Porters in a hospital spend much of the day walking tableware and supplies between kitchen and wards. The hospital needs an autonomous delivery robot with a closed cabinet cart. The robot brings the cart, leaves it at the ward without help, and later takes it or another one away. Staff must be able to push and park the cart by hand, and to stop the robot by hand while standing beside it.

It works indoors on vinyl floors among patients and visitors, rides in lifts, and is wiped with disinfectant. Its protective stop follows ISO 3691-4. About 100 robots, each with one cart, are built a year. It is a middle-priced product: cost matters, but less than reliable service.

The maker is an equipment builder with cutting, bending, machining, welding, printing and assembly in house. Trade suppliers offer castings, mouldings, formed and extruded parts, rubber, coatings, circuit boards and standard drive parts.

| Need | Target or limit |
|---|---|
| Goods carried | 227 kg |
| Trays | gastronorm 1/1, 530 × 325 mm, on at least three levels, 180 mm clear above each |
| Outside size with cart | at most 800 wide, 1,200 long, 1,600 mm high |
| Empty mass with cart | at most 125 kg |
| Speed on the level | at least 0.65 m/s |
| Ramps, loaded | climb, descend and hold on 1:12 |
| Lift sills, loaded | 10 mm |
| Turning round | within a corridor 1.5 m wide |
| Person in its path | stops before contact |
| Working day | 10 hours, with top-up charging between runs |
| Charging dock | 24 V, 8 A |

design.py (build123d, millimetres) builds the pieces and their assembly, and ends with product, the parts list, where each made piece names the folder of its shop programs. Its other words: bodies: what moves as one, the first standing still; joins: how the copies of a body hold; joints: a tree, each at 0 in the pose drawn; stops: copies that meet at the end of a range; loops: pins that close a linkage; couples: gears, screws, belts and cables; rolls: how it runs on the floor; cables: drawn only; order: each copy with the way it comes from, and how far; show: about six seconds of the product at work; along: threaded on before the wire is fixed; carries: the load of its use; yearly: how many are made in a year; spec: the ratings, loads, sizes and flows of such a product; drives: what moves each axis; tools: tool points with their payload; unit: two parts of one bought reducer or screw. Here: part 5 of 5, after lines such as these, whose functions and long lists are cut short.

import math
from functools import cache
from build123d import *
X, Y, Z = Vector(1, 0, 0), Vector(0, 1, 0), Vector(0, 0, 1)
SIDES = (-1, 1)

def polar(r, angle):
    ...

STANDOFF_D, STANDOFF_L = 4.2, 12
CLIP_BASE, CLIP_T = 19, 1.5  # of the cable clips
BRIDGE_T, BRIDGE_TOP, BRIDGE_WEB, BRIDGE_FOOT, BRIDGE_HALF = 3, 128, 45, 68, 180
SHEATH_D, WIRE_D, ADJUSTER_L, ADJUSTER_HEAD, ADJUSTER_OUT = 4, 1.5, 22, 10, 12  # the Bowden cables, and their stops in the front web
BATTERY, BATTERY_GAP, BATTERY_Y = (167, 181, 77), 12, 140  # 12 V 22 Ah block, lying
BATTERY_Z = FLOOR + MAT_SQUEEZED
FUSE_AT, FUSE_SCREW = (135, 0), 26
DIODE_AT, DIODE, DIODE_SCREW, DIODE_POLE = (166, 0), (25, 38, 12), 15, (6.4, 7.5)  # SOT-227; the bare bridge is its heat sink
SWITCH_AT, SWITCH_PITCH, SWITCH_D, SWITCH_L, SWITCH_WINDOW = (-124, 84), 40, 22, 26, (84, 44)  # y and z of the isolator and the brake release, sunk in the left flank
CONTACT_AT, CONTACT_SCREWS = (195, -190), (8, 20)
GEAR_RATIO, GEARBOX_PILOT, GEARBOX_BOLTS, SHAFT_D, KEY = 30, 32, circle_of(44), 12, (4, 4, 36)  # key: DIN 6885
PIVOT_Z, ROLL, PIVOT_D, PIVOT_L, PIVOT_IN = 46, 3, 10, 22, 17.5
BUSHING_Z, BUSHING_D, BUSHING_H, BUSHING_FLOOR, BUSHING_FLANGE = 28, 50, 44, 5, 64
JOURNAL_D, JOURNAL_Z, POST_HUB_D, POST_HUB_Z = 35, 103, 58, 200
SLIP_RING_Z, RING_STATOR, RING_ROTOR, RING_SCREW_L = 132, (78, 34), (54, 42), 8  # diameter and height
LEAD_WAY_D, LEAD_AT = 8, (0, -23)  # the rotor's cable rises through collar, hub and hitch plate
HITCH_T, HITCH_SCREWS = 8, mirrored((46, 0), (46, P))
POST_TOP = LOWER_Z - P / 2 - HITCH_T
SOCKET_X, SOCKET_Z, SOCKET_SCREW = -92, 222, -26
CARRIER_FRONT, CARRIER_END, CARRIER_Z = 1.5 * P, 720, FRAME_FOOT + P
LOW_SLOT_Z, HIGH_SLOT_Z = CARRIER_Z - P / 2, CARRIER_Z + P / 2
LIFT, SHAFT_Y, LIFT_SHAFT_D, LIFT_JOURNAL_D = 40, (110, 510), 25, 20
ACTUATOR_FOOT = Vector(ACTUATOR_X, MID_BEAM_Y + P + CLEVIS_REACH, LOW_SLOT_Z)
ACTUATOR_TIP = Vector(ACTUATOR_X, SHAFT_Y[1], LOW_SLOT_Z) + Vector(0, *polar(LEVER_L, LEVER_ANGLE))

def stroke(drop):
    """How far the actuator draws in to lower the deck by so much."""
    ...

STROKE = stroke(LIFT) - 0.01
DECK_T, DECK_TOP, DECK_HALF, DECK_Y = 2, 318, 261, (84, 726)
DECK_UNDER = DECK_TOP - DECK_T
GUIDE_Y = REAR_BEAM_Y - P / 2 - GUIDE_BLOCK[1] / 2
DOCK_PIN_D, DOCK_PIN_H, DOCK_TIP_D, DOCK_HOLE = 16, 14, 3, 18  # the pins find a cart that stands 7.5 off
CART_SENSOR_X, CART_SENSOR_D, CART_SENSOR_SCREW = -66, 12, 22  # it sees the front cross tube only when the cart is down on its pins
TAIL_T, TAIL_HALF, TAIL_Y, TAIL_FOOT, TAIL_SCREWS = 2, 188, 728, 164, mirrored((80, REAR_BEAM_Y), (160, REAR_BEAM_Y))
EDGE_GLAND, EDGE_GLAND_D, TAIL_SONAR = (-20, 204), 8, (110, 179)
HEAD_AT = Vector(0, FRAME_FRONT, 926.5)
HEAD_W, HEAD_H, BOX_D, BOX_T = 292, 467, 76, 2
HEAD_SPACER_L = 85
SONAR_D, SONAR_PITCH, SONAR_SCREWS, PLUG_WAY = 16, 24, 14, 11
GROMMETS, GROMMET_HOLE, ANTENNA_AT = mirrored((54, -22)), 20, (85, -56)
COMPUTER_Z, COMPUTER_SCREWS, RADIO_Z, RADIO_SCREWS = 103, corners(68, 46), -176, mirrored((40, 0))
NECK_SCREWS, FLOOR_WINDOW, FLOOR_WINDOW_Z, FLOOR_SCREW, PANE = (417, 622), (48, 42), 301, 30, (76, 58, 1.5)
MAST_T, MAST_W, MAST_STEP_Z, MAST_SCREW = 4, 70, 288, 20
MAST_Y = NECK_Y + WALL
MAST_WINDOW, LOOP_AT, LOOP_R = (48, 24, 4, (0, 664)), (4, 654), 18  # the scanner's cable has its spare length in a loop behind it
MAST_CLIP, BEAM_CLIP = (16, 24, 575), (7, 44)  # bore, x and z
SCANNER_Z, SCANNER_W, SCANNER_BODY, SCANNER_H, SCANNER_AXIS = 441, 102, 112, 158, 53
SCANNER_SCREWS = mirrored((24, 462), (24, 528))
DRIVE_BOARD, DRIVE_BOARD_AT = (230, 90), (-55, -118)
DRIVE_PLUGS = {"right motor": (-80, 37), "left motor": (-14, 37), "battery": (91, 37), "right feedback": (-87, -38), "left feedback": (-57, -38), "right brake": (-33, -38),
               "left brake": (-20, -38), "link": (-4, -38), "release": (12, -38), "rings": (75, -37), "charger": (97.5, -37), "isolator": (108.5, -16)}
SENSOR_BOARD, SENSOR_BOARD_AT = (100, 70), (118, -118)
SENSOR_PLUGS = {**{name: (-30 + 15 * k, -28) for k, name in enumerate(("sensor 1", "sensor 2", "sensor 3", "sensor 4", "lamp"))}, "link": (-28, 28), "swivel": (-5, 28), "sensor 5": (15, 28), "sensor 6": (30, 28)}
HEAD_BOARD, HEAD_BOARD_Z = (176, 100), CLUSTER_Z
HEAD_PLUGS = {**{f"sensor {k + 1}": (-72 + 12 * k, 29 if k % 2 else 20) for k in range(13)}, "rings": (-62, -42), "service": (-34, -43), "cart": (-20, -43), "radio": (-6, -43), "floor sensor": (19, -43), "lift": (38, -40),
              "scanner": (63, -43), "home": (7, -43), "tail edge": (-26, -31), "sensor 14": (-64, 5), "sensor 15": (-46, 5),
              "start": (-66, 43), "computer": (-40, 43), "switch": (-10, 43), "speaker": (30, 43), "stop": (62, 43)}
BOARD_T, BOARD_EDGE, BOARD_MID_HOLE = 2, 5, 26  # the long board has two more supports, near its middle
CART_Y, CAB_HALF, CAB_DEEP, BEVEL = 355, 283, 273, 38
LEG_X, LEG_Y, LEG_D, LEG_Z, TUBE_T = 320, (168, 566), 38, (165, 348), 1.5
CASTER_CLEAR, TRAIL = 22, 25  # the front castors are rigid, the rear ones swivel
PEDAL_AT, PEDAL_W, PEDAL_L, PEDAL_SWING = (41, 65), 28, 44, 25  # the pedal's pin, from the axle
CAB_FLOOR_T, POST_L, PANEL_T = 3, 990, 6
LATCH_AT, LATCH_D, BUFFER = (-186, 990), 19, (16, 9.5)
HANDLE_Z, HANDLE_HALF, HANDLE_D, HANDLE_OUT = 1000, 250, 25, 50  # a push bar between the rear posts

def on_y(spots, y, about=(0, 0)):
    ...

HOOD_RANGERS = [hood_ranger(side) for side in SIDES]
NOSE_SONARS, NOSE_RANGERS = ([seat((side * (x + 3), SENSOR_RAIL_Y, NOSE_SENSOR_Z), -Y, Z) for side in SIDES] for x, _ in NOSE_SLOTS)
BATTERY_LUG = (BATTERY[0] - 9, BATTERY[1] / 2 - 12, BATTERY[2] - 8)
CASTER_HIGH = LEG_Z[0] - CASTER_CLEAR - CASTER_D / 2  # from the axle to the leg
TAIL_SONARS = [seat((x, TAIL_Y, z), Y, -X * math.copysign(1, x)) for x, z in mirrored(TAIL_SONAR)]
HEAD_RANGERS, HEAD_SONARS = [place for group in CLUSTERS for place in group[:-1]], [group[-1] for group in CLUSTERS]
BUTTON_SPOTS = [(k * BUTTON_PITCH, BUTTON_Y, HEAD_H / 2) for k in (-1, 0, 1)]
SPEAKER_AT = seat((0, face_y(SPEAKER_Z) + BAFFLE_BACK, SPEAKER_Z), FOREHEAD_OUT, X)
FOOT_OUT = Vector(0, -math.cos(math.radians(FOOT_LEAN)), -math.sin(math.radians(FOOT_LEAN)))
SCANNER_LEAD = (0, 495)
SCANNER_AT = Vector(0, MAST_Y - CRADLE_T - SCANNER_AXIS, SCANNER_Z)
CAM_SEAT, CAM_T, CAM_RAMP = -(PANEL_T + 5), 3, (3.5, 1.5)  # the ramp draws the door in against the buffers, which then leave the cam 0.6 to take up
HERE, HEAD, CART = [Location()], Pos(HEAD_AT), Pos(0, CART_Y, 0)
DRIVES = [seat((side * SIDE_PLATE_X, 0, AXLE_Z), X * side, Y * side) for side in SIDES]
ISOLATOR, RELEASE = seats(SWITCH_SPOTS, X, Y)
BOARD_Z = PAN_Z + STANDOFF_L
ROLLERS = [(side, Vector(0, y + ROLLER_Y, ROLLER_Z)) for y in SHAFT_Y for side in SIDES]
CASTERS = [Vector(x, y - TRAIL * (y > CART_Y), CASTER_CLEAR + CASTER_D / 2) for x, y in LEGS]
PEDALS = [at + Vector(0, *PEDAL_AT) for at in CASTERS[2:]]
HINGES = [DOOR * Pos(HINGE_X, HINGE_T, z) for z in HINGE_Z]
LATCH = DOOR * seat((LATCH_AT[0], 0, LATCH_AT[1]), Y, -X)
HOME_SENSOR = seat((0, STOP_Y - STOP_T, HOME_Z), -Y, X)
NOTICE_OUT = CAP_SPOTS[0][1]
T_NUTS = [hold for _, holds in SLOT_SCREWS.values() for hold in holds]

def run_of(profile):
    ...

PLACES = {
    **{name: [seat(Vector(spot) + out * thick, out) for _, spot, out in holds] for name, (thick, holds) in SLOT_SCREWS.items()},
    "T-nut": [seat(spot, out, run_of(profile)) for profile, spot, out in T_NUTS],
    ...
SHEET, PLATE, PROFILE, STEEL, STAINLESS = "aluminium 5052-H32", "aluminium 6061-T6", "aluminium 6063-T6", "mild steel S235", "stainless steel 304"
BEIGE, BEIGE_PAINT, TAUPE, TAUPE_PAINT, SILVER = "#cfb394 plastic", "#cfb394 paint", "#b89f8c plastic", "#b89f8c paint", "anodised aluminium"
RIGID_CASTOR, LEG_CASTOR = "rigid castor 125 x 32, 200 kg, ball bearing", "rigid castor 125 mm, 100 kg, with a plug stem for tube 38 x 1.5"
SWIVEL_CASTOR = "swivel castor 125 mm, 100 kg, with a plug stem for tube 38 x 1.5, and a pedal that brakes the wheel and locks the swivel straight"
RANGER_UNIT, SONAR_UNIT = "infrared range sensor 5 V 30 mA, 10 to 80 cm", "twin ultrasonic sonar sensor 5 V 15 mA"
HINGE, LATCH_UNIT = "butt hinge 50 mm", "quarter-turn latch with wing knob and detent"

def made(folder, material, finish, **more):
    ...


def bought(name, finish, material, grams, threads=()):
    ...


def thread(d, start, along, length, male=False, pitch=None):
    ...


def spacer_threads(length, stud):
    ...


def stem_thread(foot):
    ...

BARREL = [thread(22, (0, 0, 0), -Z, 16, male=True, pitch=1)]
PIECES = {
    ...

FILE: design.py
    "Cart sensor screw": {"bought": "ISO7380 M3x8"},
    "Home sensor": bought("flat photoelectric sensor 24 V 15 mA, with background suppression at 12 mm", "#3a4046 plastic", "PC", 8),
    "Home sensor screw": {"bought": "ISO7380 M3x10"},
    "Mast": made("mast", STEEL, "#6b6e73 paint"),
    "Mast screw": {"bought": "ISO7380 M6x10"},
    "Mast cable clip": bought("self-adhesive cable clip 16", "black plastic", "PA6", 2),
    "Neck cover": made("neck_cover", "ABS", BEIGE),
    "Neck screw": {"bought": "ISO7380 M4x8"},
    "Floor sensor": bought("infrared floor sensor 24 V 1 W with window", "#4a4a48 plastic", "PC", 60, [thread(3, (side * FLOOR_SCREW, 0, 0), -Z, 6) for side in SIDES]),
    "Floor pane": made("floor_pane", "acrylic", "clear"),
    "Floor sensor screw": {"bought": "ISO7380 M3x8", "finish": "blackened steel"},
    "Scanner cradle": made("scanner_cradle", SHEET, BEIGE_PAINT),
    "Laser scanner": bought("safety laser scanner 270 degrees, 24 V 9 W, with four fields that two pairs of inputs select", "black plastic", "aluminium", 1100, [thread(5, spot, -Y, 10) for spot in on_y(SCANNER_SCREWS, SCANNER_AXIS, (0, -SCANNER_Z))]),
    "Scanner screw": {"bought": "ISO7380 M5x16"},
    "Scanner guard": made("scanner_guard", SHEET, BEIGE_PAINT),
    "Guard screw": {"bought": "ISO7380 M3x5", "finish": "blackened steel"},
    "Head box": made("head_box", SHEET, BEIGE_PAINT),
    "Head screw": {"bought": "ISO7380 M6x8"},
    "Head nut": {"bought": "CLINCH M4"},
    "Head stud": {"bought": "STUD M4x12"},
    "Corner nut": {"bought": "CLINCH M3"},
    "Corner screw": {"bought": "ISO7380 M3x6"},
    "Head hanger": made("head_hanger", SHEET, BEIGE_PAINT),
    "Hanger screw": {"bought": "ISO7380 M6x8"},
    "Hanger side screw": {"bought": "ISO7380 M6x8"},
    "Hanger nut": {"bought": "CLINCH M6"},
    "Head standoff": {"bought": "STANDOFF M3x12"},
    "Head spacer": bought("hexagon spacer M4 x 85", "aluminium", "aluminium", 9, spacer_threads(HEAD_SPACER_L, 0)),
    "Head cover": made("head_cover", "ABS", BEIGE),
    "Head cover screw": {"bought": "ISO7380 M4x12"},
    "Cluster bracket": made("cluster_bracket", SHEET, "black paint"),
    "Head ranger": bought(RANGER_UNIT, "black plastic", "ABS", 4),
    "Head sonar": bought(SONAR_UNIT, "aluminium", "aluminium", 9),
    "Head sensor screw": {"bought": "ISO7380 M3x5", "finish": "blackened steel"},
    "Head sensor nut": {"bought": "CLINCH M3"},
    "Speaker bracket": made("speaker_bracket", SHEET, "black paint"),
    "Head bracket screw": {"bought": "ISO7380 M4x8"},
    "Head board": made("head_board", "FR4", "green"),
    "Computer": bought("single-board computer 3.5 inch, 12 V 12 W, with heat sink", "#1f4a35 paint", "aluminium", 330),
    "Head board screw": {"bought": "ISO7380 M3x6"},
    "Radio": bought("wireless LAN radio module 12 V 2 W", "#2f3338 plastic", "ABS", 70),
    "Radio screw": {"bought": "ISO7380 M3x5"},
    "Radio nut": {"bought": "CLINCH M3"},
    "Antenna": bought("flat wireless LAN antenna, self-adhesive", "#7d838f plastic", "ABS", 35),
    "Grommet": bought("cable grommet 20 x 15", "black rubber", "rubber", 2),
    "Blind plug": bought("blind plug 14", "black plastic", "PA6", 1),
    "Speaker": bought("loudspeaker 4 inch, 8 ohm 5 W, with grille", "#17171a plastic", "steel", 380),
    "Speaker nut": {"bought": "CLINCH M4"},
    "Speaker screw": {"bought": "ISO7380 M4x8"},
    "Start button": bought("green mushroom push button 22 mm", "#18b56a plastic", "PC", 30, BARREL),
    "Mode switch": bought("black selector button 22 mm, which springs back", "black plastic", "PC", 20, BARREL),
    "Emergency stop button": bought("red latching emergency stop button 22 mm", "#e0243f plastic", "PC", 35, BARREL),
    "Contact block": bought("contact block with ring nut, three poles, 24 V 3 A", "#30343a plastic", "PA6", 25, [thread(22, (0, 0, 0), -Z, 16, pitch=1)]),
    "Cross tube": made("cross_tube", STAINLESS, "stainless steel"),
    "Cart guide": made("cart_guide", STAINLESS, "stainless steel"),
    "Right sill": made("right_sill", STAINLESS, "stainless steel"),
    "Left sill": made("left_sill", STAINLESS, "stainless steel"),
    "Sill plug": bought("tube plug 40 x 30", "black plastic", "HDPE", 6),
    "Leg": made("leg", STAINLESS, "stainless steel"),
    "Leg cap": bought("ribbed tube cap 38", "chrome", "ABS", 7),
    "Leg fork": bought(LEG_CASTOR, "zinc steel", "steel", 480, stem_thread(CASTER_HIGH)),
    "Leg wheel": bought(LEG_CASTOR, "#3d332c plastic", "TPU", 330),
    "Caster stem": bought(SWIVEL_CASTOR, "zinc steel", "steel", 250, stem_thread(0)),
    "Caster fork": bought(SWIVEL_CASTOR, "zinc steel", "steel", 300),
    "Caster wheel": bought(SWIVEL_CASTOR, "#3d332c plastic", "TPU", 330),
    "Caster pedal": bought(SWIVEL_CASTOR, "#b3261e plastic", "PA6", 15),
    "Caster screw": {"bought": "ISO7380 M6x10"},
    "Cabinet floor": made("cabinet_floor", SHEET, "aluminium"),
    "Hinge post": made("hinge_post", PROFILE, TAUPE_PAINT),
    "Corner post": made("corner_post", PROFILE, TAUPE_PAINT),
    "Handle post": made("handle_post", PROFILE, TAUPE_PAINT),
    "Cabinet bolt": {"bought": "ISO4762 M6x25"},
    "Side panel": made("side_panel", "ABS", TAUPE),
    "Front panel": made("front_panel", "ABS", TAUPE),
    "Rear panel": made("front_panel", "ABS", TAUPE),
    "Shelf": made("shelf", STAINLESS, "stainless steel"),
    "Shelf screw": {"bought": "ISO7380 M4x8"},
    "Door buffer": bought("self-adhesive rubber buffer 16 x 9.5", "black rubber", "rubber", 2),
    "Roof": made("roof", SHEET, "aluminium"),
    "Roof nut": {"bought": "CLINCH M4"},
    "Roof screw": {"bought": "ISO7380 M6x16"},
    "Top cap": made("top_cap", "ABS", TAUPE),
    "Cap screw": {"bought": "ISO7380 M4x8"},
    "Door": made("door", SHEET, TAUPE_PAINT),
    "Door nut": {"bought": "CLINCH M4"},
    "Handle": bought("tubular push bar 25 x 500, M8 in both ends", "stainless steel", "stainless steel", 540, [thread(8, (side * HANDLE_HALF, 0, 0), -X * side, 20) for side in SIDES]),
    "Handle washer": bought("wide washer ISO 7093 M6", "zinc steel", "steel", 3),
    "Handle screw": {"bought": "ISO7380 M8x16"},
    "Handle bracket": made("handle_bracket", STAINLESS, "stainless steel"),
    "Handle bolt": {"bought": "ISO7380 M6x25"},
    "Handle nut": {"bought": "ISO7040 M6"},
    "Hinge fixed leaf": bought(HINGE, "stainless steel", "stainless steel", 35),
    "Hinge door leaf": bought(HINGE, "stainless steel", "stainless steel", 38),
    "Nut plate": made("nut_plate", STAINLESS, "stainless steel"),
    "Hinge screw": {"bought": "ISO10642 M4x10"},
    "Door screw": {"bought": "ISO10642 M4x8"},
    "Latch body": bought(LATCH_UNIT, "chrome", "zinc", 22, [thread(LATCH_D, (0, 0, 0), -Z, 10, male=True, pitch=1)]),
    "Latch knob": bought(LATCH_UNIT, "black plastic", "zinc", 45, [thread(5, (0, 0, CAM_SEAT - CAM_T + 0.2), Z, 12)]),
    "Latch nut": bought("panel nut M19 x 1", "zinc steel", "steel", 8, [thread(LATCH_D, (0, 0, 0), Z, 5, pitch=1)]),
    "Latch cam": bought("ramped cam 32 for a quarter-turn latch", "zinc steel", "steel", 18),
    "Latch screw": {"bought": "ISO7380 M5x10"},
    "Front notice": made("front_notice", "PET", "#e8dcdc plastic"),
    "Notice frame": made("notice_frame", "PET", "#3c4148 plastic"),
    "Side notice": made("side_notice", "PET", "#cfc6c2 plastic"),
}


def copies(*names):
    """Every copy of these pieces; a name that ends in a number stands for that copy alone."""
    return [copy for name in names for copy in ([f"{name}-{k + 1}" for k in range(len(PLACES[name]))] if name in PLACES else [name])]


def some(name, *numbers):
    return [f"{name}-{k}" for k in numbers]


def share(k, *names, among=2):
    """The copies that belong to the k-th of several like groups."""
    return [copy for name in names for count in [len(PLACES[name]) // among] for copy in copies(name)[(k - 1) * count:k * count]]

def place_of(copy):
    name, _, number = copy.rpartition("-")
    return PLACES[name][int(number) - 1]


def joined(how, *pairs):
    """Each copy of the first piece with the copy of the second that carries it."""
    return [[copy, hosts[k * len(hosts) // len(guests)], how] for a, b in pairs for guests, hosts in [(copies(a), copies(b))] for k, copy in enumerate(guests)]


def hinge(name, on, at, axis, **more):
    return {"name": name, "type": "hinge", "on": on, "moves": name, "at": Vector(at), "axis": axis, **more}


def slide(name, on, at, axis, travel, **more):
    return {**hinge(name, on, at, axis, **more), "type": "slide", "range": travel}


HANDS = ((1, "right"), (2, "left"))
ROLLER_NAMES = ("front right", "front left", "rear right", "rear left")
LIFT_OFF = 430
ACTUATOR_WAY = (ACTUATOR_TIP - ACTUATOR_FOOT).normalized()

BODIES = {
    "carrier": copies("Upright", "Post"),
    "bushing": copies("Bushing", "Thrust bearing", "Sleeve bearing", "Swivel encoder", "Swivel encoder screw", "Slip ring stator"),  # like the bushing, the stator turns with the tractor and stays on the post's axis
    "tractor": copies(
        "Chassis", "Chassis standoff", "Bridge", "Bridge screw", "Bridge nut", "Bridge foot nut", "Bridge top nut", "Edge strip", "Front shell", "Rear cover", "Nose", "Brow", "Status lamp", "Gearbox", "Motor stator", "Motor brake", "Motor encoder",
        "Spindle", "Spindle screw", "Wheel bearing inner ring", "Wheel circlip", "Lower support", "Lower support screw", "Pivot pin", "Upper support", "Upper support washer", "Upper support screw", "Ring stud",
        "Bumper frame", "Bumper screw", "Bumper nut", "Drive board", "Sensor board", "Tractor board screw", "Sensor rail", "Controller cover", "Bracket screw", "Charging contact",
        "Contact screw", "Battery mat", "Battery", "Battery clamp", "Clamp stud", "Clamp spacer", "Clamp screw", "Rear spacer", "Shell spacer", "Shell screw", "Main fuse", "Fuse screw",
        "Charging diode", "Diode screw", "Adjuster nut", "Adjuster lock nut", "Cable adjuster", "Cover grommet",
        "Isolator", "Brake release", "Switch nut", "Nose insert", "Nose screw", "Brow sleeve", "Brow screw", "Brow nut", "Tractor ranger", "Tractor sonar", "Tractor sensor screw", "Tractor sensor nut"),
    "brake release": copies("Release knob"),
    **{f"{hand} wheel": share(k, "Wheel disc", "Tread", "Wheel bearing outer ring", "Hub cap", "Hub screw", "Gearbox output", "Shaft key", "Axle washer", "Axle screw") for k, hand in HANDS},
    **{f"{hand} rotor": share(k, "Motor rotor", "Gearbox input") for k, hand in HANDS},
    **{f"{hand} carrier wheel": share(k, "Carrier wheel") for k, hand in HANDS},
    "actuator": copies("Lift actuator"),
    "lift": copies("Lift actuator rod"),
    "front crank": share(1, "Lift shaft", "Lift arm", "Roller screw", "Roller nut"),
    "rear crank": share(2, "Lift shaft", "Lift arm", "Roller screw", "Roller nut", "Clevis pin", "Clevis clip") + copies("Lift lever"),
    **{f"{hand} tie": share(k, "Tie bar") for k, hand in HANDS},
    **{f"{name} roller": some("Lift roller", k) for k, name in enumerate(ROLLER_NAMES, 1)},
    "deck": copies("Deck", "Roller track", "Track screw", "Guide pin", "Guide pin screw", "Dock pin", "Dock pin screw", "Cart sensor", "Cart sensor screw"),
    "cart": copies(
        "Cross tube", "Cart guide", "Right sill", "Left sill", "Sill plug", "Leg", "Leg cap", "Leg fork", "Caster stem", "Caster screw", "Cabinet floor", "Hinge post", "Corner post", "Handle post", "Cabinet bolt",
        "Side panel", "Front panel", "Rear panel", "Handle", "Handle screw", "Handle bracket", "Handle bolt", "Handle washer", "Handle nut",
        "Shelf", "Shelf screw", "Door buffer", "Roof", "Roof nut", "Roof screw", "Top cap", "Cap screw", "Hinge fixed leaf", "Nut plate", "Hinge screw", "Front notice", "Notice frame", "Side notice"),
    **{f"front {hand} caster wheel": some("Leg wheel", k) for k, hand in HANDS},
    **{f"rear {hand} {body}": some(name, k) for body, name in (("caster", "Caster fork"), ("caster wheel", "Caster wheel"), ("pedal", "Caster pedal")) for k, hand in HANDS},
    "door": copies("Door", "Door nut", "Hinge door leaf", "Door screw", "Latch body", "Latch nut"),
    "latch": copies("Latch knob", "Latch cam", "Latch screw"),
}

JOINTS = [
    {**hinge("swivel", "carrier", (0, 0, PIVOT_Z), Z), "moves": "bushing"},
    {**hinge("lean", "bushing", (0, 0, PIVOT_Z), Y, range=[-ROLL, ROLL]), "moves": "tractor"},
    hinge("brake release", "tractor", RELEASE.position, X, range=[0, 90], holds_by=["Brake release-1", "Release knob-1"]),
    *(hinge(f"{hand} {name}", "tractor", DRIVES[k - 1].position, X) for name in ("wheel", "rotor") for k, hand in HANDS),
    *(hinge(f"{hand} carrier wheel", "carrier", PLACES["Carrier wheel"][k - 1].position, X) for k, hand in HANDS),
    hinge("actuator", "carrier", ACTUATOR_FOOT, X),
    slide("lift", "actuator", ACTUATOR_TIP, ACTUATOR_WAY, [-STROKE, 0]),
    *(hinge(f"{end} crank", "carrier", (0, y, LOW_SLOT_Z), X) for end, y in zip(("front", "rear"), SHAFT_Y)),
    *(hinge(f"{hand} tie", "front crank", PLACES["Tie bar"][k - 1].position, X) for k, hand in HANDS),
    *(hinge(f"{name} roller", f"{name.split()[0]} crank", place.position, X) for name, place in zip(ROLLER_NAMES, PLACES["Lift roller"])),
    slide("deck", "carrier", (0, GUIDE_Y, HIGH_SLOT_Z), Z, [-LIFT, 0]),
    slide("cart", "deck", (0, CART_Y, DECK_TOP), Z, [0, LIFT_OFF], lifts_off=True, comes_out=True),  # it only lies on the deck, on two pins; in use it is set down and rolled off to the rear
    *(hinge(f"front {hand} caster wheel", "cart", CASTERS[k - 1], X) for k, hand in HANDS),
    # Parked or carried, the pedals are down: the cart can't roll, and its rear castors stand straight, out of the carrier's way.
    *(joint for k, hand in HANDS for caster, freed in [(f"rear {hand} caster", {f"rear {hand} pedal": PEDAL_SWING})] for joint in (
        hinge(caster, "cart", PLACES["Caster stem"][k - 1].position, Z, after=freed, holds_by=[f"Caster stem-{k}", f"Caster fork-{k}"]),
        hinge(f"rear {hand} pedal", caster, PEDALS[k - 1], X, range=[0, PEDAL_SWING], holds_by=[f"Caster fork-{k}", f"Caster pedal-{k}"]),
        hinge(f"{caster} wheel", caster, CASTERS[k + 1], X, after=freed))),
    hinge("door", "cart", HINGES[0].position, -Z, range=[0, 180], after={"latch": 90}, holds_by="hand"),
    hinge("latch", "door", LATCH.position, X, range=[0, 90], holds_by=["Latch body-1", "Latch knob-1"]),  # the detent is inside the latch
]

HOOD_NUTS, HOOD_SCREWS = (share(2, name, among=3) for name in ("Tractor sensor nut", "Tractor sensor screw"))
RAIL_NUTS, RAIL_SCREWS = (share(1, name, among=3) + share(3, name, among=3) for name in ("Tractor sensor nut", "Tractor sensor screw"))
JOINS = [
    *joined("press", ("Pivot pin", "Lower support"), ("Sleeve bearing", "Bushing"), ("Wheel bearing outer ring", "Wheel disc"), ("Lift bush", "Bearing block"),
            ("Leg cap", "Leg"), ("Bearing block pin", "Carrier rail")),
    *([cap, profile, "press"] for cap, profile in zip(copies("End cap"), copies("Upright", "Upright", "Carrier rail"))),
    *(pair for k, _ in HANDS for n, block in enumerate((k, k + 2)) for pin in share(k, "Bearing block pin")[2 * n:2 * n + 2] for pair in [[pin, f"Bearing block-{block}", "press"]]),
    *joined("press", ("Chassis standoff", "Chassis"), ("Bridge nut", "Bridge"), ("Bridge foot nut", "Bridge"), ("Bridge top nut", "Bridge"), ("Bumper nut", "Bridge"), ("Ring stud", "Bridge"),
            ("Adjuster nut", "Bridge"), ("Brow nut", "Bumper frame"), ("Clamp stud", "Battery clamp"), ("Tail sensor nut", "Tail bracket"), ("Hanger nut", "Head box"),
            ("Head nut", "Head box"), ("Head stud", "Head box"), ("Corner nut", "Head box"), ("Head standoff", "Head box"), ("Radio nut", "Head box"), ("Head sensor nut", "Cluster bracket"), ("Speaker nut", "Speaker bracket"),
            ("Roof nut", "Roof"), ("Door nut", "Door")),  # clinched: the sheet flows into a groove of the shank
    *([nut, "Controller cover-1" if nut in HOOD_NUTS else "Sensor rail-1", "press"] for nut in copies("Tractor sensor nut")),  # clinched too
    *joined("press", ("Nose insert", "Nose")),  # knurled, and melted in
    *([f"Sill plug-{k}", "Right sill-1" if k % 2 else "Left sill-1", "press"] for k in range(1, 5)),
    *joined("overmould", ("Tread", "Wheel disc")),
    *joined("snap", ("Grommet", "Head box"), ("Cover grommet", "Controller cover"), ("Blind plug", "Head box"), ("Edge strip", "Bridge")),
    *joined("glue", ("Swivel encoder ring", "Post"), ("Status lamp", "Front shell"), ("Brow", "Front shell"), ("Battery mat", "Chassis")),
    *joined("glue", ("Antenna", "Head box"), ("Mast cable clip", "Mast"), ("Beam cable clip-1", "Cross beam-2"), ("Beam cable clip-2", "Cross beam-2"), ("Beam cable clip-3", "Tail bracket"),
            ("Upright cable clip", "Upright-2"), ("Door buffer", "Shelf"), ("Front notice", "Top cap"), ("Notice frame", "Front notice"), ("Side notice", "Side panel-1")),  # by adhesive tape
    *([panel, post, "glue"] for panel, posts in (("Rear panel-1", copies("Handle post")), ("Side panel-1", ["Handle post-2", "Corner post-1"]), ("Front panel-1", ["Corner post-1", "Hinge post-1"])) for post in posts),  # the grooves hold them; the bead is a silicone sealant, for washing
    *joined("weld", ("Lift arm", "Lift shaft"), ("Lift lever", "Lift shaft-2"), ("Leg", "Cross tube"), ("Cross tube", "Right sill"), ("Cross tube", "Left sill"),
            ("Cart guide", "Cross tube-1"), ("Cart guide", "Cross tube-2")),
]


# ---- Order of assembly. Screws and nuts in metal are set with medium thread lock, except those that bear on ABS or acrylic.


def put(way, travel, *names):
    return {"put": copies(*names), "from": way, "travel": travel}


def along_axis(travel, *names, then=()):
    """Screws and their like come along their own axes: a step for each direction. then: the rest of the way out."""
    steps = {}
    for copy in copies(*names):
        axis = place_of(copy).z_axis.direction
        step = {"put": [], "path": [axis * travel, *then]} if then else put(axis, travel)
        steps.setdefault((copy.rpartition("-")[0], *(round(v, 3) for v in axis)), step)["put"].append(copy)
    return list(steps.values())


def group(name, first, *steps):
    return {"group": name, "steps": [{"put": copies(*first)}, *steps]}


def fitted(way, travel, name, first, *steps):
    """A group is built aside, then put in."""
    return [group(name, first, *steps), {"put": [f"@{name}"], **({"path": way} if travel is None else {"from": way, "travel": travel})}]


def nuts_in(profile):
    return put(run_of(profile), CARRIER_END, *(f"T-nut-{k}" for k, hold in enumerate(T_NUTS, 1) if hold[0] == profile))


def with_nuts(way, travel, profile, *steps):
    return fitted(way, travel, f"{profile} with nuts", [profile], nuts_in(profile), *steps)


def drive_steps(k):
    out = X * SIDES[k - 1]
    return [{"put": share(k, "Gearbox", "Gearbox output", "Gearbox input", "Motor stator", "Motor rotor", "Motor brake", "Motor encoder"), "path": [out * -50, Z * 130]},
            put(out, 60, f"Spindle-{k}"), *along_axis(25, *share(k, "Spindle screw"))]


def wheel_steps(k, hand):
    out = X * SIDES[k - 1]
    bearings = [put(out * way, 30, f"Wheel bearing inner ring-{n}", f"Wheel bearing outer ring-{n}") for way, n in ((-1, 2 * k - 1), (1, 2 * k))]
    return [*fitted(out, 60, f"{hand} wheel", [f"Wheel disc-{k}"], {"put": [f"Tread-{k}"], "in_place": "poured"}, *bearings),  # the tread is injected round the disc in its mould
            *(put(out, 45, *share(k, name)) for name in ("Wheel circlip", "Hub cap", "Shaft key", "Hub screw", "Axle washer", "Axle screw"))]  # the key drives the wheel, and the circlip keeps it on


def rail_steps(k, way, travel):
    blocks = [put(X * -SIDES[k - 1], 30, *some(name, k, k + 2)) for name in ("Bearing block", "Lift bush")]
    return with_nuts(way, travel, f"Carrier rail-{k}", *blocks, *along_axis(42, *share(k, "Bearing block pin", "Bearing block screw")))


TRACTOR_STEPS = [
    {"put": ["Chassis-1"]}, put(-Z, 15, "Chassis standoff"), *(step for k, _ in HANDS for step in drive_steps(k)),
    *fitted(Z, 130, "post socket", ["Lower support"], put(Z, 50, "Bushing"), *along_axis(30, "Pivot pin"), put(Z, 50, "Thrust bearing"), put(Z, 35, "Sleeve bearing"),
            put(Z, 15, "Swivel encoder"), put(Z, 10, "Swivel encoder screw")),
    put(-Z, 20, "Lower support screw"),
    *fitted(Z, 140, "bridge", ["Bridge"], *along_axis(10, "Bridge nut", "Bridge top nut", "Bridge foot nut", "Bumper nut", "Adjuster nut"), put(-Z, 20, "Ring stud"), put(-Y, 10, "Edge strip"),
            *(step for k, _ in HANDS for step in fitted(-Y, 30, f"adjuster {k}", [f"Cable adjuster-{k}"], put(Y, 20, f"Adjuster lock nut-{k}"))),
            put(-Z, 110, "Upper support"), put(-Z, 90, "Upper support washer"), put(-Z, 115, "Upper support screw")),
    *along_axis(12, "Bridge screw"), put(Z, 25, "Main fuse", "Charging diode", "Shell spacer"), put(Z, 25, "Fuse screw", "Diode screw"), *(step for hand in HANDS for step in wheel_steps(*hand)),
    put(Z, 120, "Drive board", "Sensor board", "Charging contact", "Battery mat"), put(Z, 35, "Tractor board screw", "Contact screw"),
    *fitted(Z, 150, "controller cover", ["Controller cover"], put(X, 10, "Cover grommet"), *along_axis(10, *HOOD_NUTS), *along_axis(20, *share(2, "Tractor ranger"), *HOOD_SCREWS)),
    *fitted(Z, 150, "nose", ["Sensor rail"], put(Y, 10, *RAIL_NUTS), put(-Y, 20, *share(1, "Tractor ranger"), "Tractor sonar"), put(-Y, 20, *RAIL_SCREWS),
            *fitted(-Y, 40, "nose with inserts", ["Nose"], put(Y, 10, "Nose insert")), put(Y, 12, "Nose screw")),
    put(Z, 12, "Bracket screw"), put(X, 30, "Isolator"), put(X, 30, "Brake release", "Release knob"), *along_axis(24, "Switch nut", then=[Z * 120]),
    *fitted(Z, 60, "bumper frame", ["Bumper frame"], put(Y, 10, "Brow nut")), put(Z, 15, "Bumper screw"),
    put(Z, 140, "Battery"), put(Z, 100, "Clamp spacer"), *fitted(Z, 80, "battery clamp", ["Battery clamp"], put(-Z, 15, "Clamp stud")), put(Z, 15, "Clamp screw"), put(Z, 15, "Rear spacer"),
    put(Y, 240, "Rear cover"), put(Z, 15, *some("Shell screw", 3, 4, 5, 6)),  # for the batteries it comes off under the carrier, with the tractor swivelled half round
]
SHELL_STEPS = [
    *fitted([Y * -70, Z * 15, Y * -280], None, "front shell", ["Front shell"], *along_axis(10, "Status lamp"), put(Vector(0, -0.8, 0.6), 160, "Brow")),
    put(-Y, 45, "Brow sleeve"), put(-Y, 55, "Brow screw"), *along_axis(35, *some("Shell screw", 1, 2), then=[Y * -300]),
]
FRAME_STEPS = [
    nuts_in("Cross beam-1"), *with_nuts(Z, 30, "Inner upright-1"), *with_nuts(Z, 30, "Inner upright-2"), *with_nuts(Z, 30, "Cross rail-1"),
    *with_nuts(-X, 30, "Upright-1"), *with_nuts(X, 30, "Upright-2"), *with_nuts(Z, 30, "Cross rail-2"), *along_axis(45, "Frame screw"), *along_axis(15, *some("End cap", 1, 2, 3, 4)), put(-X, 10, "Upright cable clip"),
    put(-Y, 30, "Gusset"), *along_axis(26, "Gusset screw", then=[Y * -60]), put(-Y, 20, "Brace"), put(-Y, 30, "Brace screw"), put(-Z, 30, "Harness socket"), put(-Z, 15, "Socket screw"),
    *fitted(-Z, 40, "post", ["Post"], put(-Z, 180, "Collar"), put(Y, 15, "Collar screw"), put(-Z, 155, "Slip ring rotor", "Slip ring stator"), *along_axis(15, "Slip ring screw"),
            put(-Z, 60, "Swivel encoder ring"), put(Z, 15, "Hitch plate"), put(Z, 25, "Post screw")),
    put(-Z, 20, "Hitch screw"), put(-Y, 50, "Mast"), *along_axis(14, "Mast screw"), put(Y, 10, "Mast cable clip"),
    *fitted(-Y, 60, "neck cover", ["Neck cover"], put(-FOOT_OUT, 30, "Floor sensor"), put(FOOT_OUT, 10, "Floor pane"), put(FOOT_OUT, 12, "Floor sensor screw")), put(-Y, 12, "Neck screw"),
    put(-Y, 40, "Scanner cradle"), put(-Y, 60, "Laser scanner"), put(Y, 20, "Scanner screw"), put(-Y, 120, "Scanner guard"), *along_axis(10, "Guard screw"),
]
LIFT_STEPS = [
    *rail_steps(1, Y, 40),
    *fitted([X * 40, Z * -120], None, "front crank", ["Lift shaft-1"], put(-X, 30, "Lift arm-1"), put(X, 30, "Lift arm-2")),
    *fitted(X, 40, "rear crank", ["Lift shaft-2"], put(X, 110, "Lift lever"), put(-X, 30, "Lift arm-3"), put(X, 30, "Lift arm-4")),
    *with_nuts(-Z, 80, "Cross beam-2"), *with_nuts(Y, 40, "Cross beam-3"), *rail_steps(2, X, 40), *along_axis(45, "Beam screw"), put(-Y, 70, "Carrier screw"), put(Y, 15, *some("End cap", 5, 6)),
    put(Y, 55, "Tongue washer"), put(Z, 20, "Tongue screw"), put(-Z, 10, *some("Beam cable clip", 1, 2)),
    put(-Z, 20, "Wheel block"), *along_axis(12, "Wheel block screw", then=[Y * 100]), put(-Z, 20, "Carrier fork", "Carrier wheel"), put(-Z, 20, "Fork screw"), *along_axis(12, "Fork nut", then=[Y * 100]),
    *fitted(-Z, 30, "tail", ["Tail bracket"], put(-Y, 10, "Tail sensor nut"), put(Y, 20, "Tail sonar", "Tail edge"), put(Y, 20, "Tail sensor screw"), put(-Y, 40, "Tail edge screw"), put(-Z, 60, "Beam cable clip-3")),
    put(-Z, 60, "Tail screw"), put(Y, 20, "Clevis half"), put(Y, 16, "Clevis screw"), put(-Z, 70, "Lift actuator", "Lift actuator rod"), put(-X, 36, "Clevis pin"), put(-Z, 20, "Clevis clip"),
    put(Y, 20, "Stop spacer"), *fitted(Z, 180, "deck stop", ["Deck stop"], put(-Y, 10, "Home sensor"), put(-Y, 15, "Home sensor screw")), put(Y, 80, "Deck stop screw"),
    put(Z, 50, "Guide block"), put(Z, 50, "Guide block washer"), *along_axis(42, "Guide block screw", then=[Z * 60]), put(Z, 50, "Roller track"), *along_axis(20, "Lift roller"), put(Z, 40, "Tie bar"), *along_axis(40, "Roller screw"), *along_axis(12, "Roller nut"),
    put(Z, 90, "Guide pin"), *fitted(Z, 160, "deck", ["Deck"], put(Z, 20, "Dock pin"), put(-Z, 16, "Dock pin screw", "Cart sensor"), put(Z, 12, "Cart sensor screw")),
    put(Z, 20, "Track screw", "Guide pin screw"),  # the pins already stand in their blocks, and find their places in the deck's holes
]
HEAD_STEPS = [
    *fitted(-Y, 60, "head box", ["Head box"], put(Y, 16, "Head nut", "Radio nut", "Head stud", "Head standoff"), put(-Z, 20, "Grommet", "Antenna"), put(-X, 10, "Blind plug"),
            *along_axis(10, "Corner nut", "Corner screw", then=[Y * -20]), *along_axis(3, "Hanger nut", then=[Y * -30, Z * -120, Y * -60]), put(-Y, 30, "Head hanger"), *along_axis(25, "Hanger side screw"),
            put(Z, 20, "Start button", "Mode switch", "Emergency stop button"), put(-Z, 20, "Contact block")),
    put(-Y, 80, "Head screw", "Hanger screw"), put(-Y, 80, "Head board", "Computer", "Radio", "Head spacer"), put(-Y, 80, "Head board screw", "Radio screw"),
    *fitted(-Y, 80, "sensor cluster", ["Cluster bracket"], *along_axis(20, "Head sensor nut", "Head ranger", "Head sonar", "Head sensor screw")),
    *fitted(-Y, 80, "speaker", ["Speaker bracket"], *along_axis(10, "Speaker nut"), *along_axis(50, "Speaker", "Speaker screw")),
    put(-Y, 12, "Head bracket screw"), put(-Y, 90, "Head cover"), put(-Y, 14, "Head cover screw"),
]
CART_STEPS = [
    put(-Z, 30, "Cross tube"), put(Z, 30, "Left sill"), put(-Z, 190, "Leg"), put(-Z, 50, "Cart guide"), *along_axis(15, "Sill plug"), put(Z, 15, "Leg cap"),
    put(-Z, 50, "Leg fork", "Leg wheel"), put(-Z, 50, "Caster stem", "Caster fork", "Caster wheel", "Caster pedal"), put(Y, 15, "Caster screw"),
    put(Z, 20, "Cabinet floor"), put(Z, 20, "Hinge post", "Corner post", "Handle post"), put(-Z, 60, "Cabinet bolt"), put(Y, 20, "Nut plate"), put(Z, 800, "Shelf"), *along_axis(150, "Shelf screw", then=[Z * -40, X * 560]),
    *fitted(Y, 40, "handle", ["Handle"], *(put(X * side, 20, f"Handle bracket-{k}") for side, (k, _) in zip(SIDES, HANDS)), *along_axis(20, "Handle screw")),
    *along_axis(30, "Handle bolt"), *along_axis(150, "Handle washer", "Handle nut", then=[X * 560]), put(X, 20, "Door buffer"),
    *fitted(X, 40, "door", ["Door"], put(-X, 10, "Door nut"), put(X, 15, "Hinge fixed leaf", "Hinge door leaf"), put(X, 12, "Door screw"), put(X, 20, "Latch body", "Latch knob"), put(-X, 15, "Latch nut")),
    put(X, 12, "Hinge screw"), *({"put": copies(name), "path": [X * -100, Y * -500]} for name in ("Latch cam", "Latch screw")), put(Z, POST_L + 10, "Side panel", "Front panel", "Rear panel"),
    *fitted(Z, 20, "roof", ["Roof"], *along_axis(10, "Roof nut")), put(Z, 20, "Roof screw"), put(Z, 70, "Top cap"), *along_axis(12, "Cap screw"), put(NOTICE_OUT, 10, "Front notice"), put(NOTICE_OUT, 10, "Notice frame"), put(-X, 10, "Side notice"),
]
ORDER = [
    *TRACTOR_STEPS,
    *fitted(Z, 200, "carrier", ["Cross beam-1"], *FRAME_STEPS, *LIFT_STEPS, *HEAD_STEPS),  # the slip ring's fork drops over its stud, and its cable is plugged in
    put(-Z, 12, "Retainer washer"), put(-Z, 16, "Retainer screw"), *SHELL_STEPS,
    *fitted([Z * (DOCK_PIN_H + 4), Y * 800], None, "cart", ["Right sill"], *CART_STEPS),
]

# ---- Electrics
# 24 V, 30 A: two 12 V 22 Ah blocks in series, through the main fuse and the isolator's first pole to the drive board (4 mm2).
# Dock, 8 A from its charger: from the contacts through a 10 A fuse and a shunt on the drive board, where volts and current are read, then through two diodes in series on the
#   bridge (8 W, 20 K) to the battery's side of the isolator. Switched off on its dock the robot is dead and still charges; one shorted diode leaves the contacts dead.
# 24 V, 2 x 10.5 A rated, 2 x 26 A peak: two stop relays in series on the drive board feed one three-phase bridge for each motor (2.5 mm2). The first closes onto a 22 ohm
#   precharge resistor, the second once the capacitors are full; the volts behind each are read, so a welded contact is found. A diode returns braking current to the battery.
#   Each motor's Hall sensors and encoder come back on a feedback cable.
# 24 V, 1 A fuse: the brakes (2 x 0.25 A) hang on the isolator's second pole, two small stop relays in series, and a switch each. So the isolator or either stop channel sets
#   them without any controller, even while the motors feed the board downhill; with the main fuse blown, a trip at 32 V does. The release knob lifts both by Bowden cables
#   without power; its contact keeps the drives off.
# 5 V, 1 A: a converter on the drive board, for its controllers and, by the link cable, for the sensor board: four rangers, two sonars, the lamp and the swivel encoder.
# 24 V, 8 A fuse: the slip ring carries it to the head board on two 10 A ways, out and back, with stop channel A, the RS-485 pair and stop channel B on the others.
# Stop channels, 24 V, 0.5 A fuse, 2 x 70 mA: each runs through its own contact of the red button, the scanner and the tail edge to one large and one small
#   relay on the drive board, and both are read there. In the head, channel A holds the relay in the lift's lead, and channel B enables the lift's bridge.
#   While the black selector is held it bridges scanner and tail edge, but not the red button, and the robot creeps off what has stopped it.
# Scanner's field, 24 V: two pairs of opposite lines from the head board choose it. It reaches 0.4 m past the nose at 0.76 m/s, 0.12 m at 0.3 m/s (doors, lift cars), and ends
#   at the nose for docking and for backing, at 0.1 m/s. Both drive controllers keep to the field's speed and way; if a pair's lines agree, the scanner opens both channels.
# Head board: 24 V for the lift's bridge (3.5 A, with its potentiometer in the same cable), and by fuses for the scanner (1 A), the floor, cart and home sensors (0.5 A) and the
#   service socket (2 A); 12 V, 2 A for computer, radio and the speaker's amplifier; 5 V, 1 A for ten rangers, five sonars, the green button and the selector.
#   The deck rises only while the home sensor sees the cart at the stop.
# On each board only plugs with the same pin-out are alike; all others differ in series or pin count, so a lead fits nowhere it could do harm.

RED, BLACK, GREY = "#b3261e plastic", "black rubber", "#6d7075 plastic"
BOARD_TOP = BOARD_Z + BOARD_T


def cable(d, finish, body, *points, end=None, ends=1):
    """Through these points, on one body; the last ones may lie on another."""
    points = [Vector(p) for p in points]
    legs = [(b - a).normalized() for a, b in zip(points, points[1:])]
    ways = [(a + b).normalized() for a, b in zip(legs[:1] + legs, legs + legs[-1:])]
    return {"d": d, "finish": finish, "through": [[end if end and k >= len(points) - ends else body, at, way] for k, (at, way) in enumerate(zip(points, ways))]}


def down_to(middle, plug, across=0):
    """The last stretch, into a plug on one of the tractor's boards."""
    x, y = middle[0] + plug[0] + across, middle[1] + plug[1]
    return [(x, y, BOARD_TOP + 20), (x, y, BOARD_TOP)]


def to_drive(name, across=0):
    return down_to(DRIVE_BOARD_AT, DRIVE_PLUGS[name], across)


def to_sensors(name):
    return down_to(SENSOR_BOARD_AT, SENSOR_PLUGS[name])


def to_head(name, across=0):
    at = HEAD_AT + Vector(HEAD_PLUGS[name][0] + across, -STANDOFF_L - BOARD_T, HEAD_BOARD_Z + HEAD_PLUGS[name][1])
    return [at - Y * 16, at]


def out_of(place, x=0, z=-7):
    """The first stretch, from the socket at the back of a sensor."""
    return [(place * Pos(x, 0, z - far)).position for far in (0, 8)]


def up_the_neck(side, x, y, plug, across=0):
    """From a clip behind the neck cover, through a grommet, to the head board."""
    clip = (PLACES["Mast cable clip"][side > 0] * Pos(0, 0, MAST_CLIP[0] / 2 + CLIP_T + 0.5)).position + Vector(x, y, 0)
    gate, last = HEAD_AT + Vector(side * GROMMETS[1][0] + x, GROMMETS[1][1] + y, -HEAD_H / 2), to_head(plug, across)
    return [clip - Z * 24, clip - Z * 6, clip + Z * 8, gate - Z * 34, gate - Z * 10, gate + Z * 12, last[0] + Vector(0, -18, -48), last[0] + Vector(0, -14, -12), *last]


def motor_cables(side, hand):
    near = side < 0
    feedback, brake = (to_drive(f"{hand} {name}") for name in ("feedback", "brake"))
    return [cable(7, BLACK, "tractor", (side * 88, 0, 86), (side * 88, -3, 94), (side * 90, -24, 103), (side * 95, -45, 99), *([(-116, -70, 88)] if near else [(72, -66, 101), (-30, -68, 102), (-56, -73, 84)]), *to_drive(f"{hand} motor")),
            cable(4, GREY, "tractor", (side * 46, 0, 80), (side * 46, -2, 86), (side * 45, -17, 93), (side * 44, -45, 92), (side * 38, -80, 88), (feedback[0][0] + 6, -138, 78), *feedback),
            cable(3, BLACK, "tractor", (side * 58, 0, 78), (side * 58, -1, 82), (side * 56, -13, 87), (side * 49, -45, 83), (side * 44, -80, 80), (brake[0][0] + 4, -140, 70), *brake)]


def bowden_cable(side):
    """The sheath runs from the release knob through the controller cover to its adjuster, and the wire goes on to a brake's lever."""
    start, adjuster = (RELEASE * Pos(side * 3, 0, -SWITCH_L)).position, PLACES["Cable adjuster"][side > 0]
    mouth, stop = ((adjuster * Pos(0, 0, z)).position for z in (ADJUSTER_HEAD, 2))
    run = [(102, -101, 87), (76, -93, 89)] if side > 0 else [(110, -110, 90), (30, -114, 99), (-30, -108, 97), (-58, -96, 92)]
    return [cable(SHEATH_D, "#e0b81c plastic", "tractor", start, start - X * 24, *run, mouth - Y * 6, mouth, stop), cable(WIRE_D, "steel", "tractor", stop, (stop.X, 0, stop.Z))]


def from_tail(d, start, across, up, *neck):
    """From the tail through two clips under the carrier, then up the neck."""
    rear, middle = ((PLACES["Beam cable clip"][k] * CLIP_MIDDLE).position for k in (2, 1))
    under = [rear + Y * 7, rear + Y * 3, rear - Y * 30, middle + Y * 40, middle - Y * 6, middle - Y * 40, Vector(-62, 110, 207)]
    rising = [Vector(at) + Vector(across, up, 0) * 1.5 for at in ((-76, 66, 220), (-78, 56, 258), (-73, 42, 288), (-62, 6, 312), (-48, -8, 380), (-34, -14, 470))]
    return cable(d, GREY, "carrier", *start, *(at + Vector(across, 0, up) for at in under), *rising, *up_the_neck(-1, *neck))


def sockets(rangers, sonars):
    """The sensors' leads in the order of their plugs, and the numbers of the plugs that the sonars get."""
    leads = [*((out_of(place), False) for place in rangers), *((out_of(place, SONAR_PITCH / 2), True) for place in sonars)]
    leads.sort(key=lambda lead: (round(lead[0][0].X), lead[0][0].Z))
    return [lead for lead, _ in leads], [k for k, (_, sonar) in enumerate(leads, 1) if sonar]


def button_cable(k, plug):
    top, x = HEAD_AT + Vector(BUTTON_SPOTS[k]) - Z * (BOX_T + 30), (-86, -94, 86)[k]
    return cable(3 if plug == "start" else 4, GREY, "carrier", top, top - Z * 4, *([top + Vector(-16, -6, -12), top + Vector(-76, -12, -16)] if k == 1 else []), (x, -60, 1085), (x, -60, 950), to_head(plug)[0] + Vector(0, -14, 20), *to_head(plug))


LUG_X, LUG_Z = BATTERY_GAP / 2 + BATTERY_LUG[0], BATTERY_Z + BATTERY_LUG[2]
LUG_Y = [BATTERY_Y + side * BATTERY_LUG[1] for side in SIDES]
ISOLATOR_LUGS = [(ISOLATOR * Pos(x, 9, z - SWITCH_L)).position for x, z in ((-4, 4), (4, 4), (4, 10))]  # the outlet, and two lugs on the inlet
ISOLATOR_LEAD, RELEASE_LEAD = ((place * Pos(0, 1 - SWITCH_D / 2, 4 - SWITCH_L)).position for place in (ISOLATOR, RELEASE))
DIODE_IN, DIODE_OUT = (Vector(DIODE_AT[0] + side * DIODE_POLE[0], DIODE_AT[1] - DIODE_POLE[1], BRIDGE_TOP + DIODE[2]) for side in SIDES)
NOSE_SOCKETS, NOSE_SONAR_PLUGS = sockets(NOSE_RANGERS, NOSE_SONARS)
HEAD_SOCKETS, HEAD_SONAR_PLUGS = sockets(*([HEAD * place for place in places] for places in (HEAD_RANGERS, HEAD_SONARS)))
TAIL_SONAR_PLUGS = (14, 15)
STATOR_LEAD, ROTOR_LEAD = Vector(0, -RING_STATOR[0] / 2, SLIP_RING_Z + RING_STATOR[1] / 2), Vector(*LEAD_AT, SLIP_RING_Z + RING_ROTOR[1])
CART_LEAD = Vector(CART_SENSOR_X, LEG_Y[0] - CART_SENSOR_SCREW - 5, DECK_UNDER - 6)
ACTUATOR_GLAND = (PLACES["Lift actuator"][0] * Pos(-64, 0, 38)).position
CLIP_MIDDLE = Pos(0, 0, BEAM_CLIP[0] / 2 + CLIP_T + 0.5)
CLIP_LOOP = (PLACES["Beam cable clip"][0] * CLIP_MIDDLE).position
EDGE_LEAD, HOME_LEAD = Vector(EDGE_GLAND[0], TAIL_Y - 6, EDGE_GLAND[1]), (HOME_SENSOR * Pos(0, 7, 3)).position
SCANNER_LOOP = [(LOOP_AT[0] + x, -36 + 2.4 * k, LOOP_AT[1] + z) for k in range(5) for x, z in [polar(LOOP_R, 67.5 * k)]]
MAGNET = (HEAD * SPEAKER_AT * Pos(30, 0, -35)).position

CABLES = [
    cable(5, BLACK, "tractor", (-LUG_X, LUG_Y[1], LUG_Z), (-LUG_X, LUG_Y[1], LUG_Z + 5), (-146, 212, 120), (-60, 190, 118), (60, 190, 118), (146, 212, 120), (LUG_X, LUG_Y[1], LUG_Z + 5), (LUG_X, LUG_Y[1], LUG_Z)),
    cable(5, RED, "tractor", (LUG_X, LUG_Y[0], LUG_Z), (LUG_X, LUG_Y[0], 118), (152, 52, 138), (FUSE_AT[0] + 2, 32, 143), (FUSE_AT[0], 19, 143)),
    cable(5, RED, "tractor", (FUSE_AT[0], -19, 143), (FUSE_AT[0] + 2, -36, 143), (168, -76, 140), (192, -118, 128), ISOLATOR_LUGS[1] + Z * 14, ISOLATOR_LUGS[1]),
    cable(5, RED, "tractor", ISOLATOR_LUGS[0], ISOLATOR_LUGS[0] + Z * 14, (186, -130, 122), (176, -92, 120), (146, -62, 108), (104, -66, 80), (58, -70, 78), *to_drive("battery", 3.6)),
    cable(5, BLACK, "tractor", (-LUG_X, LUG_Y[0], LUG_Z), (-LUG_X, LUG_Y[0], 118), (-154, 42, 138), (-142, -30, 137), (-118, -58, 118), (-60, -56, 110), (-4, -60, 108), (26, -74, 80), *to_drive("battery", -3.6)),
    *(lead for side, (_, hand) in zip(SIDES, HANDS) for lead in motor_cables(side, hand)),
    *(lead for side in SIDES for lead in bowden_cable(side)),
    cable(3, RED, "tractor", *to_drive("charger")[::-1], (46, -159, 84), (58, -158, 114), (100, -126, 121), (140, -84, 124), (152, -50, 134), DIODE_IN + Vector(0, -12, 5), DIODE_IN),
    cable(5, RED, "tractor", DIODE_OUT, DIODE_OUT + Vector(0, -12, 5), (176, -48, 143), (190, -88, 134), (200, -118, 124), ISOLATOR_LUGS[2] + Z * 14, ISOLATOR_LUGS[2]),
    cable(2.5, GREY, "tractor", ISOLATOR_LEAD, ISOLATOR_LEAD - Z * 8, (184, -154, 58), (166, -158, 59), (130, -157, 62), (76, -152, 66), Vector(to_drive("isolator")[0]) + Vector(6, -5, 10), *to_drive("isolator")),
    cable(2.5, GREY, "tractor", RELEASE_LEAD, RELEASE_LEAD - Z * 8, (188, -128, 60), (176, -158, 66), (140, -164, 70), (0, -172, 74), Vector(to_drive("release")[0]) + Vector(8, -6, 12), *to_drive("release")),
    cable(7, BLACK, "tractor", *to_drive("rings")[::-1], (18, -164, 84), (14, -160, 114), (8, -120, 134), STATOR_LEAD - Y * 26, STATOR_LEAD, end="bushing", ends=2),
    *(cable(3, finish, "tractor", (side * CONTACT_AT[0], CONTACT_AT[1] + 2, 44), (side * CONTACT_AT[0], CONTACT_AT[1] + 8, 44), (side * 176, -166, 52), (41 + side * 26, -168, 66), *to_drive("charger", side * 4))
      for side, finish in zip(SIDES, (RED, BLACK))),
    cable(4, GREY, "tractor", *to_drive("link")[::-1], (-40, -140, 70), (68, -100, 70), *to_sensors("link")),
    *(cable(2.5, GREY, "tractor", *lead, (lead[1].X + math.copysign(10, 110 - lead[1].X), -170, 84 - 3 * k), Vector(to_sensors(f"sensor {k + 1}")[0]) + Vector(0, -8, 14), *to_sensors(f"sensor {k + 1}")) for k, lead in enumerate(NOSE_SOCKETS)),
    cable(2.5, GREY, "tractor", *out_of(HOOD_RANGERS[0]), (-164, -112, 132), (-136, -84, 121), (-60, -68, 120), (80, -68, 119), (124, -66, 102), (131, -76, 76), *to_sensors("sensor 5")),
    cable(2.5, GREY, "tractor", *out_of(HOOD_RANGERS[1]), (164, -112, 132), (158, -78, 120), (152, -66, 98), (149, -76, 76), *to_sensors("sensor 6")),
    cable(2, GREY, "tractor", *out_of(PLACES["Status lamp"][0], z=-3), (8, -206, 152), (30, -182, 128), (70, -174, 102), (140, -160, 80), *to_sensors("lamp")),
    cable(3, GREY, "tractor", *to_sensors("swivel")[::-1], (111, -74, 88), (107, -45, 94), (106, -12, 104), (78, 20, 98), (40, 28, 93), (10, 26, 94), (0, 25, 87), (0, 25, BUSHING_Z + BUSHING_H + 9), end="bushing"),
    cable(7, BLACK, "carrier", ROTOR_LEAD, (*LEAD_AT, POST_HUB_Z), (*LEAD_AT, POST_TOP), (*LEAD_AT, POST_TOP + HITCH_T), (-9, -26, 268), (-34, -30, 277), (-46, -30, 300), (-46, -28, 350), *up_the_neck(-1, 2.8, -2, "rings")),
    cable(3, GREY, "carrier", *up_the_neck(-1, 2.2, 4.6, "cart")[::-1], (-48, -20, 350), (-54, 8, 302), (-58, 48, 284), (-62, 64, 252), (-64, 84, 245), (-66, 106, 254), CART_LEAD + Vector(0, -18, -14), CART_LEAD - Y * 6, CART_LEAD, end="deck", ends=3),
    cable(5, BLACK, "carrier", (SOCKET_X, 22, SOCKET_Z), (SOCKET_X, 32, SOCKET_Z), (-110, 48, 226), (-136, 36, 232), (-146, 4, 238), (-130, -18, 244), (-92, -21, 244), (-66, -22, 237), (-48, -22, 247), (-47, -20, 280),
          (-55, -21, 320), (-56, -24, 350), *up_the_neck(-1, -3.6, 2, "service")),
    cable(6, BLACK, "carrier", *up_the_neck(1, 3.4, 1.5, "lift")[::-1], (56, -24, 350), (68, 8, 300), (72, 52, 270), (70, 58, 228), (62, 90, 206), CLIP_LOOP - Y * 40, CLIP_LOOP + Y * 20,
          ACTUATOR_GLAND + Vector(-38, -18, -6), ACTUATOR_GLAND - X * 14, ACTUATOR_GLAND, end="actuator"),
    cable(6, BLACK, "carrier", (0, SCANNER_AT.Y + SCANNER_AXIS, SCANNER_LEAD[1]), (0, MAST_Y + MAST_T, SCANNER_LEAD[1]), (6, -23, 512), (17, -26, 536), *up_the_neck(1, -3.4, 1.5, "scanner")[:3],
          (19, -35, 620), *SCANNER_LOOP, (32, -22, 646), *up_the_neck(1, -3.4, 1.5, "scanner")[4:]),
    cable(4, GREY, "carrier", *out_of(PLACES["Floor sensor"][0], z=-24), (22, -56, 324), (43, -46, 345), (46, -32, 390), *up_the_neck(1, 0, -4.4, "floor sensor")),
    cable(2.5, GREY, "carrier", HOME_LEAD, HOME_LEAD + Z * 8, (8, 50, 440), (22, -6, 500), *up_the_neck(1, 0, 5.9, "home")),
    from_tail(3.5, [EDGE_LEAD, EDGE_LEAD - Y * 3], 1.5, 0, -3.2, -3.8, "tail edge"),
    *(from_tail(2.5, [*out_of(place, SONAR_PITCH / 2), via], -1.4, up, *lane, f"sensor {k}")
      for k, place, via, up, lane in zip(TAIL_SONAR_PLUGS, TAIL_SONARS, ((-76, 716, 196), (0, 716, 192)), (1.4, -1.4), ((-1.2, 6), (5.4, 2.8)))),

    *(cable(2.5, GREY, "carrier", *lead, *to_head(f"sensor {k + 1}")) for k, lead in enumerate(HEAD_SOCKETS)),
    *(button_cable(k, plug) for k, plug in enumerate(("start", "switch", "stop"))),
    cable(3, BLACK, "carrier", MAGNET, MAGNET + X * 30, (76, -84, 990), (70, -70, 940), to_head("speaker")[0] + Vector(0, -14, 20), *to_head("speaker")),
    cable(5, BLACK, "carrier", (-73, -33, 1030), (-80, -33, 1030), (-98, -36, 1008), (-80, -48, 945), to_head("computer")[0] + Vector(-4, -16, 20), *to_head("computer")),
    cable(3, GREY, "carrier", (0, -25, HEAD_AT.Z + RADIO_Z + 23), (0, -25, HEAD_AT.Z + RADIO_Z + 26), (0, -38, 785), (-2, -54, 794), *to_head("radio")),
    cable(2.5, BLACK, "carrier", (33, -25, HEAD_AT.Z + RADIO_Z), (44, -25, HEAD_AT.Z + RADIO_Z), (76, -52, 736), *(HEAD_AT + Vector(*ANTENNA_AT, z - HEAD_H / 2) for z in (14, 0))),
]


def plain(item):
    """Vectors become lists of numbers."""
    if isinstance(item, dict):
        return {key: plain(value) for key, value in item.items()}
    if isinstance(item, (Vector, list, tuple)):
        return [plain(value) for value in item]
    return round(item, 4) if isinstance(item, float) else item


WHEEL_SPEED = 790  # degrees a second: 0.76 m/s
product = plain({
    "name": "Hospital delivery robot",
    "yearly": 100,
    "pieces": PIECES,
    "bodies": BODIES,
    "joins": JOINS,
    "joints": JOINTS,
    "stops": [{"joint": "lean", "at": side * ROLL, "between": ["Post-1", "Upper support-1"]} for side in SIDES],
    "loops": [{"between": ["lift", "rear crank"], "at": ACTUATOR_TIP, "axis": X},
              *({"between": [f"{hand} tie", "rear crank"], "at": PLACES["Tie bar"][k - 1].position + Y * (SHAFT_Y[1] - SHAFT_Y[0]), "axis": X} for k, hand in HANDS),
              {"between": ["deck", "rear right roller"], "type": "slot", "at": ROLLERS[2][1], "axis": X, "along": Y}],  # all four rollers bear in such slots
    "couples": [{"follows": f"{hand} rotor", "drive": f"{hand} wheel", "ratio": GEAR_RATIO, "between": [f"Gearbox input-{k}", f"Gearbox output-{k}"], "unit": True} for k, hand in HANDS],
    "drives": [*({"joint": f"{hand} wheel", "by": [f"Motor stator-{k}", f"Motor rotor-{k}"], "rated": 12, "peak": 32, "speed": WHEEL_SPEED, "brake": True} for k, hand in HANDS),
               {"joint": "lift", "by": ["Lift actuator-1", "Lift actuator rod-1"], "rated": 3500, "peak": 4000, "speed": 8, "brake": True}],
    "rolls": {"along": -Y, "wheels": [*([f"{hand} wheel", f"Tread-{k}"] for k, hand in HANDS), *([f"{hand} carrier wheel", f"Carrier wheel-{k}"] for k, hand in HANDS)]},
    "tools": [{"on": "Deck-1", "at": (0, CART_Y, DECK_TOP), "payload_kg": 227}],
    "carries": [{"on": ["Cabinet floor-1", *copies("Shelf")], "newtons": 2230}],  # 227 kg of goods
    "cables": CABLES,
    "order": ORDER,
    "spec": {"grams": 95000, "volts": 24, "run_hours": 10},
    "show": [{"move": {"roll": 500}, "seconds": 1.5},
             {"move": {"swivel": 45}, "seconds": 0.8},  # the swivel has no motor: the wheels turn it by running against each other
             {"move": {"swivel": 0}, "seconds": 0.8},
             {"move": {"lift": -stroke(CASTER_CLEAR)}, "seconds": 0.7},
             {"move": {"lift": -STROKE, "cart": LIFT - CASTER_CLEAR}, "seconds": 0.6},
             {"move": {"latch": 90}, "seconds": 0.4},
             {"move": {"door": 110}, "seconds": 1}],
})
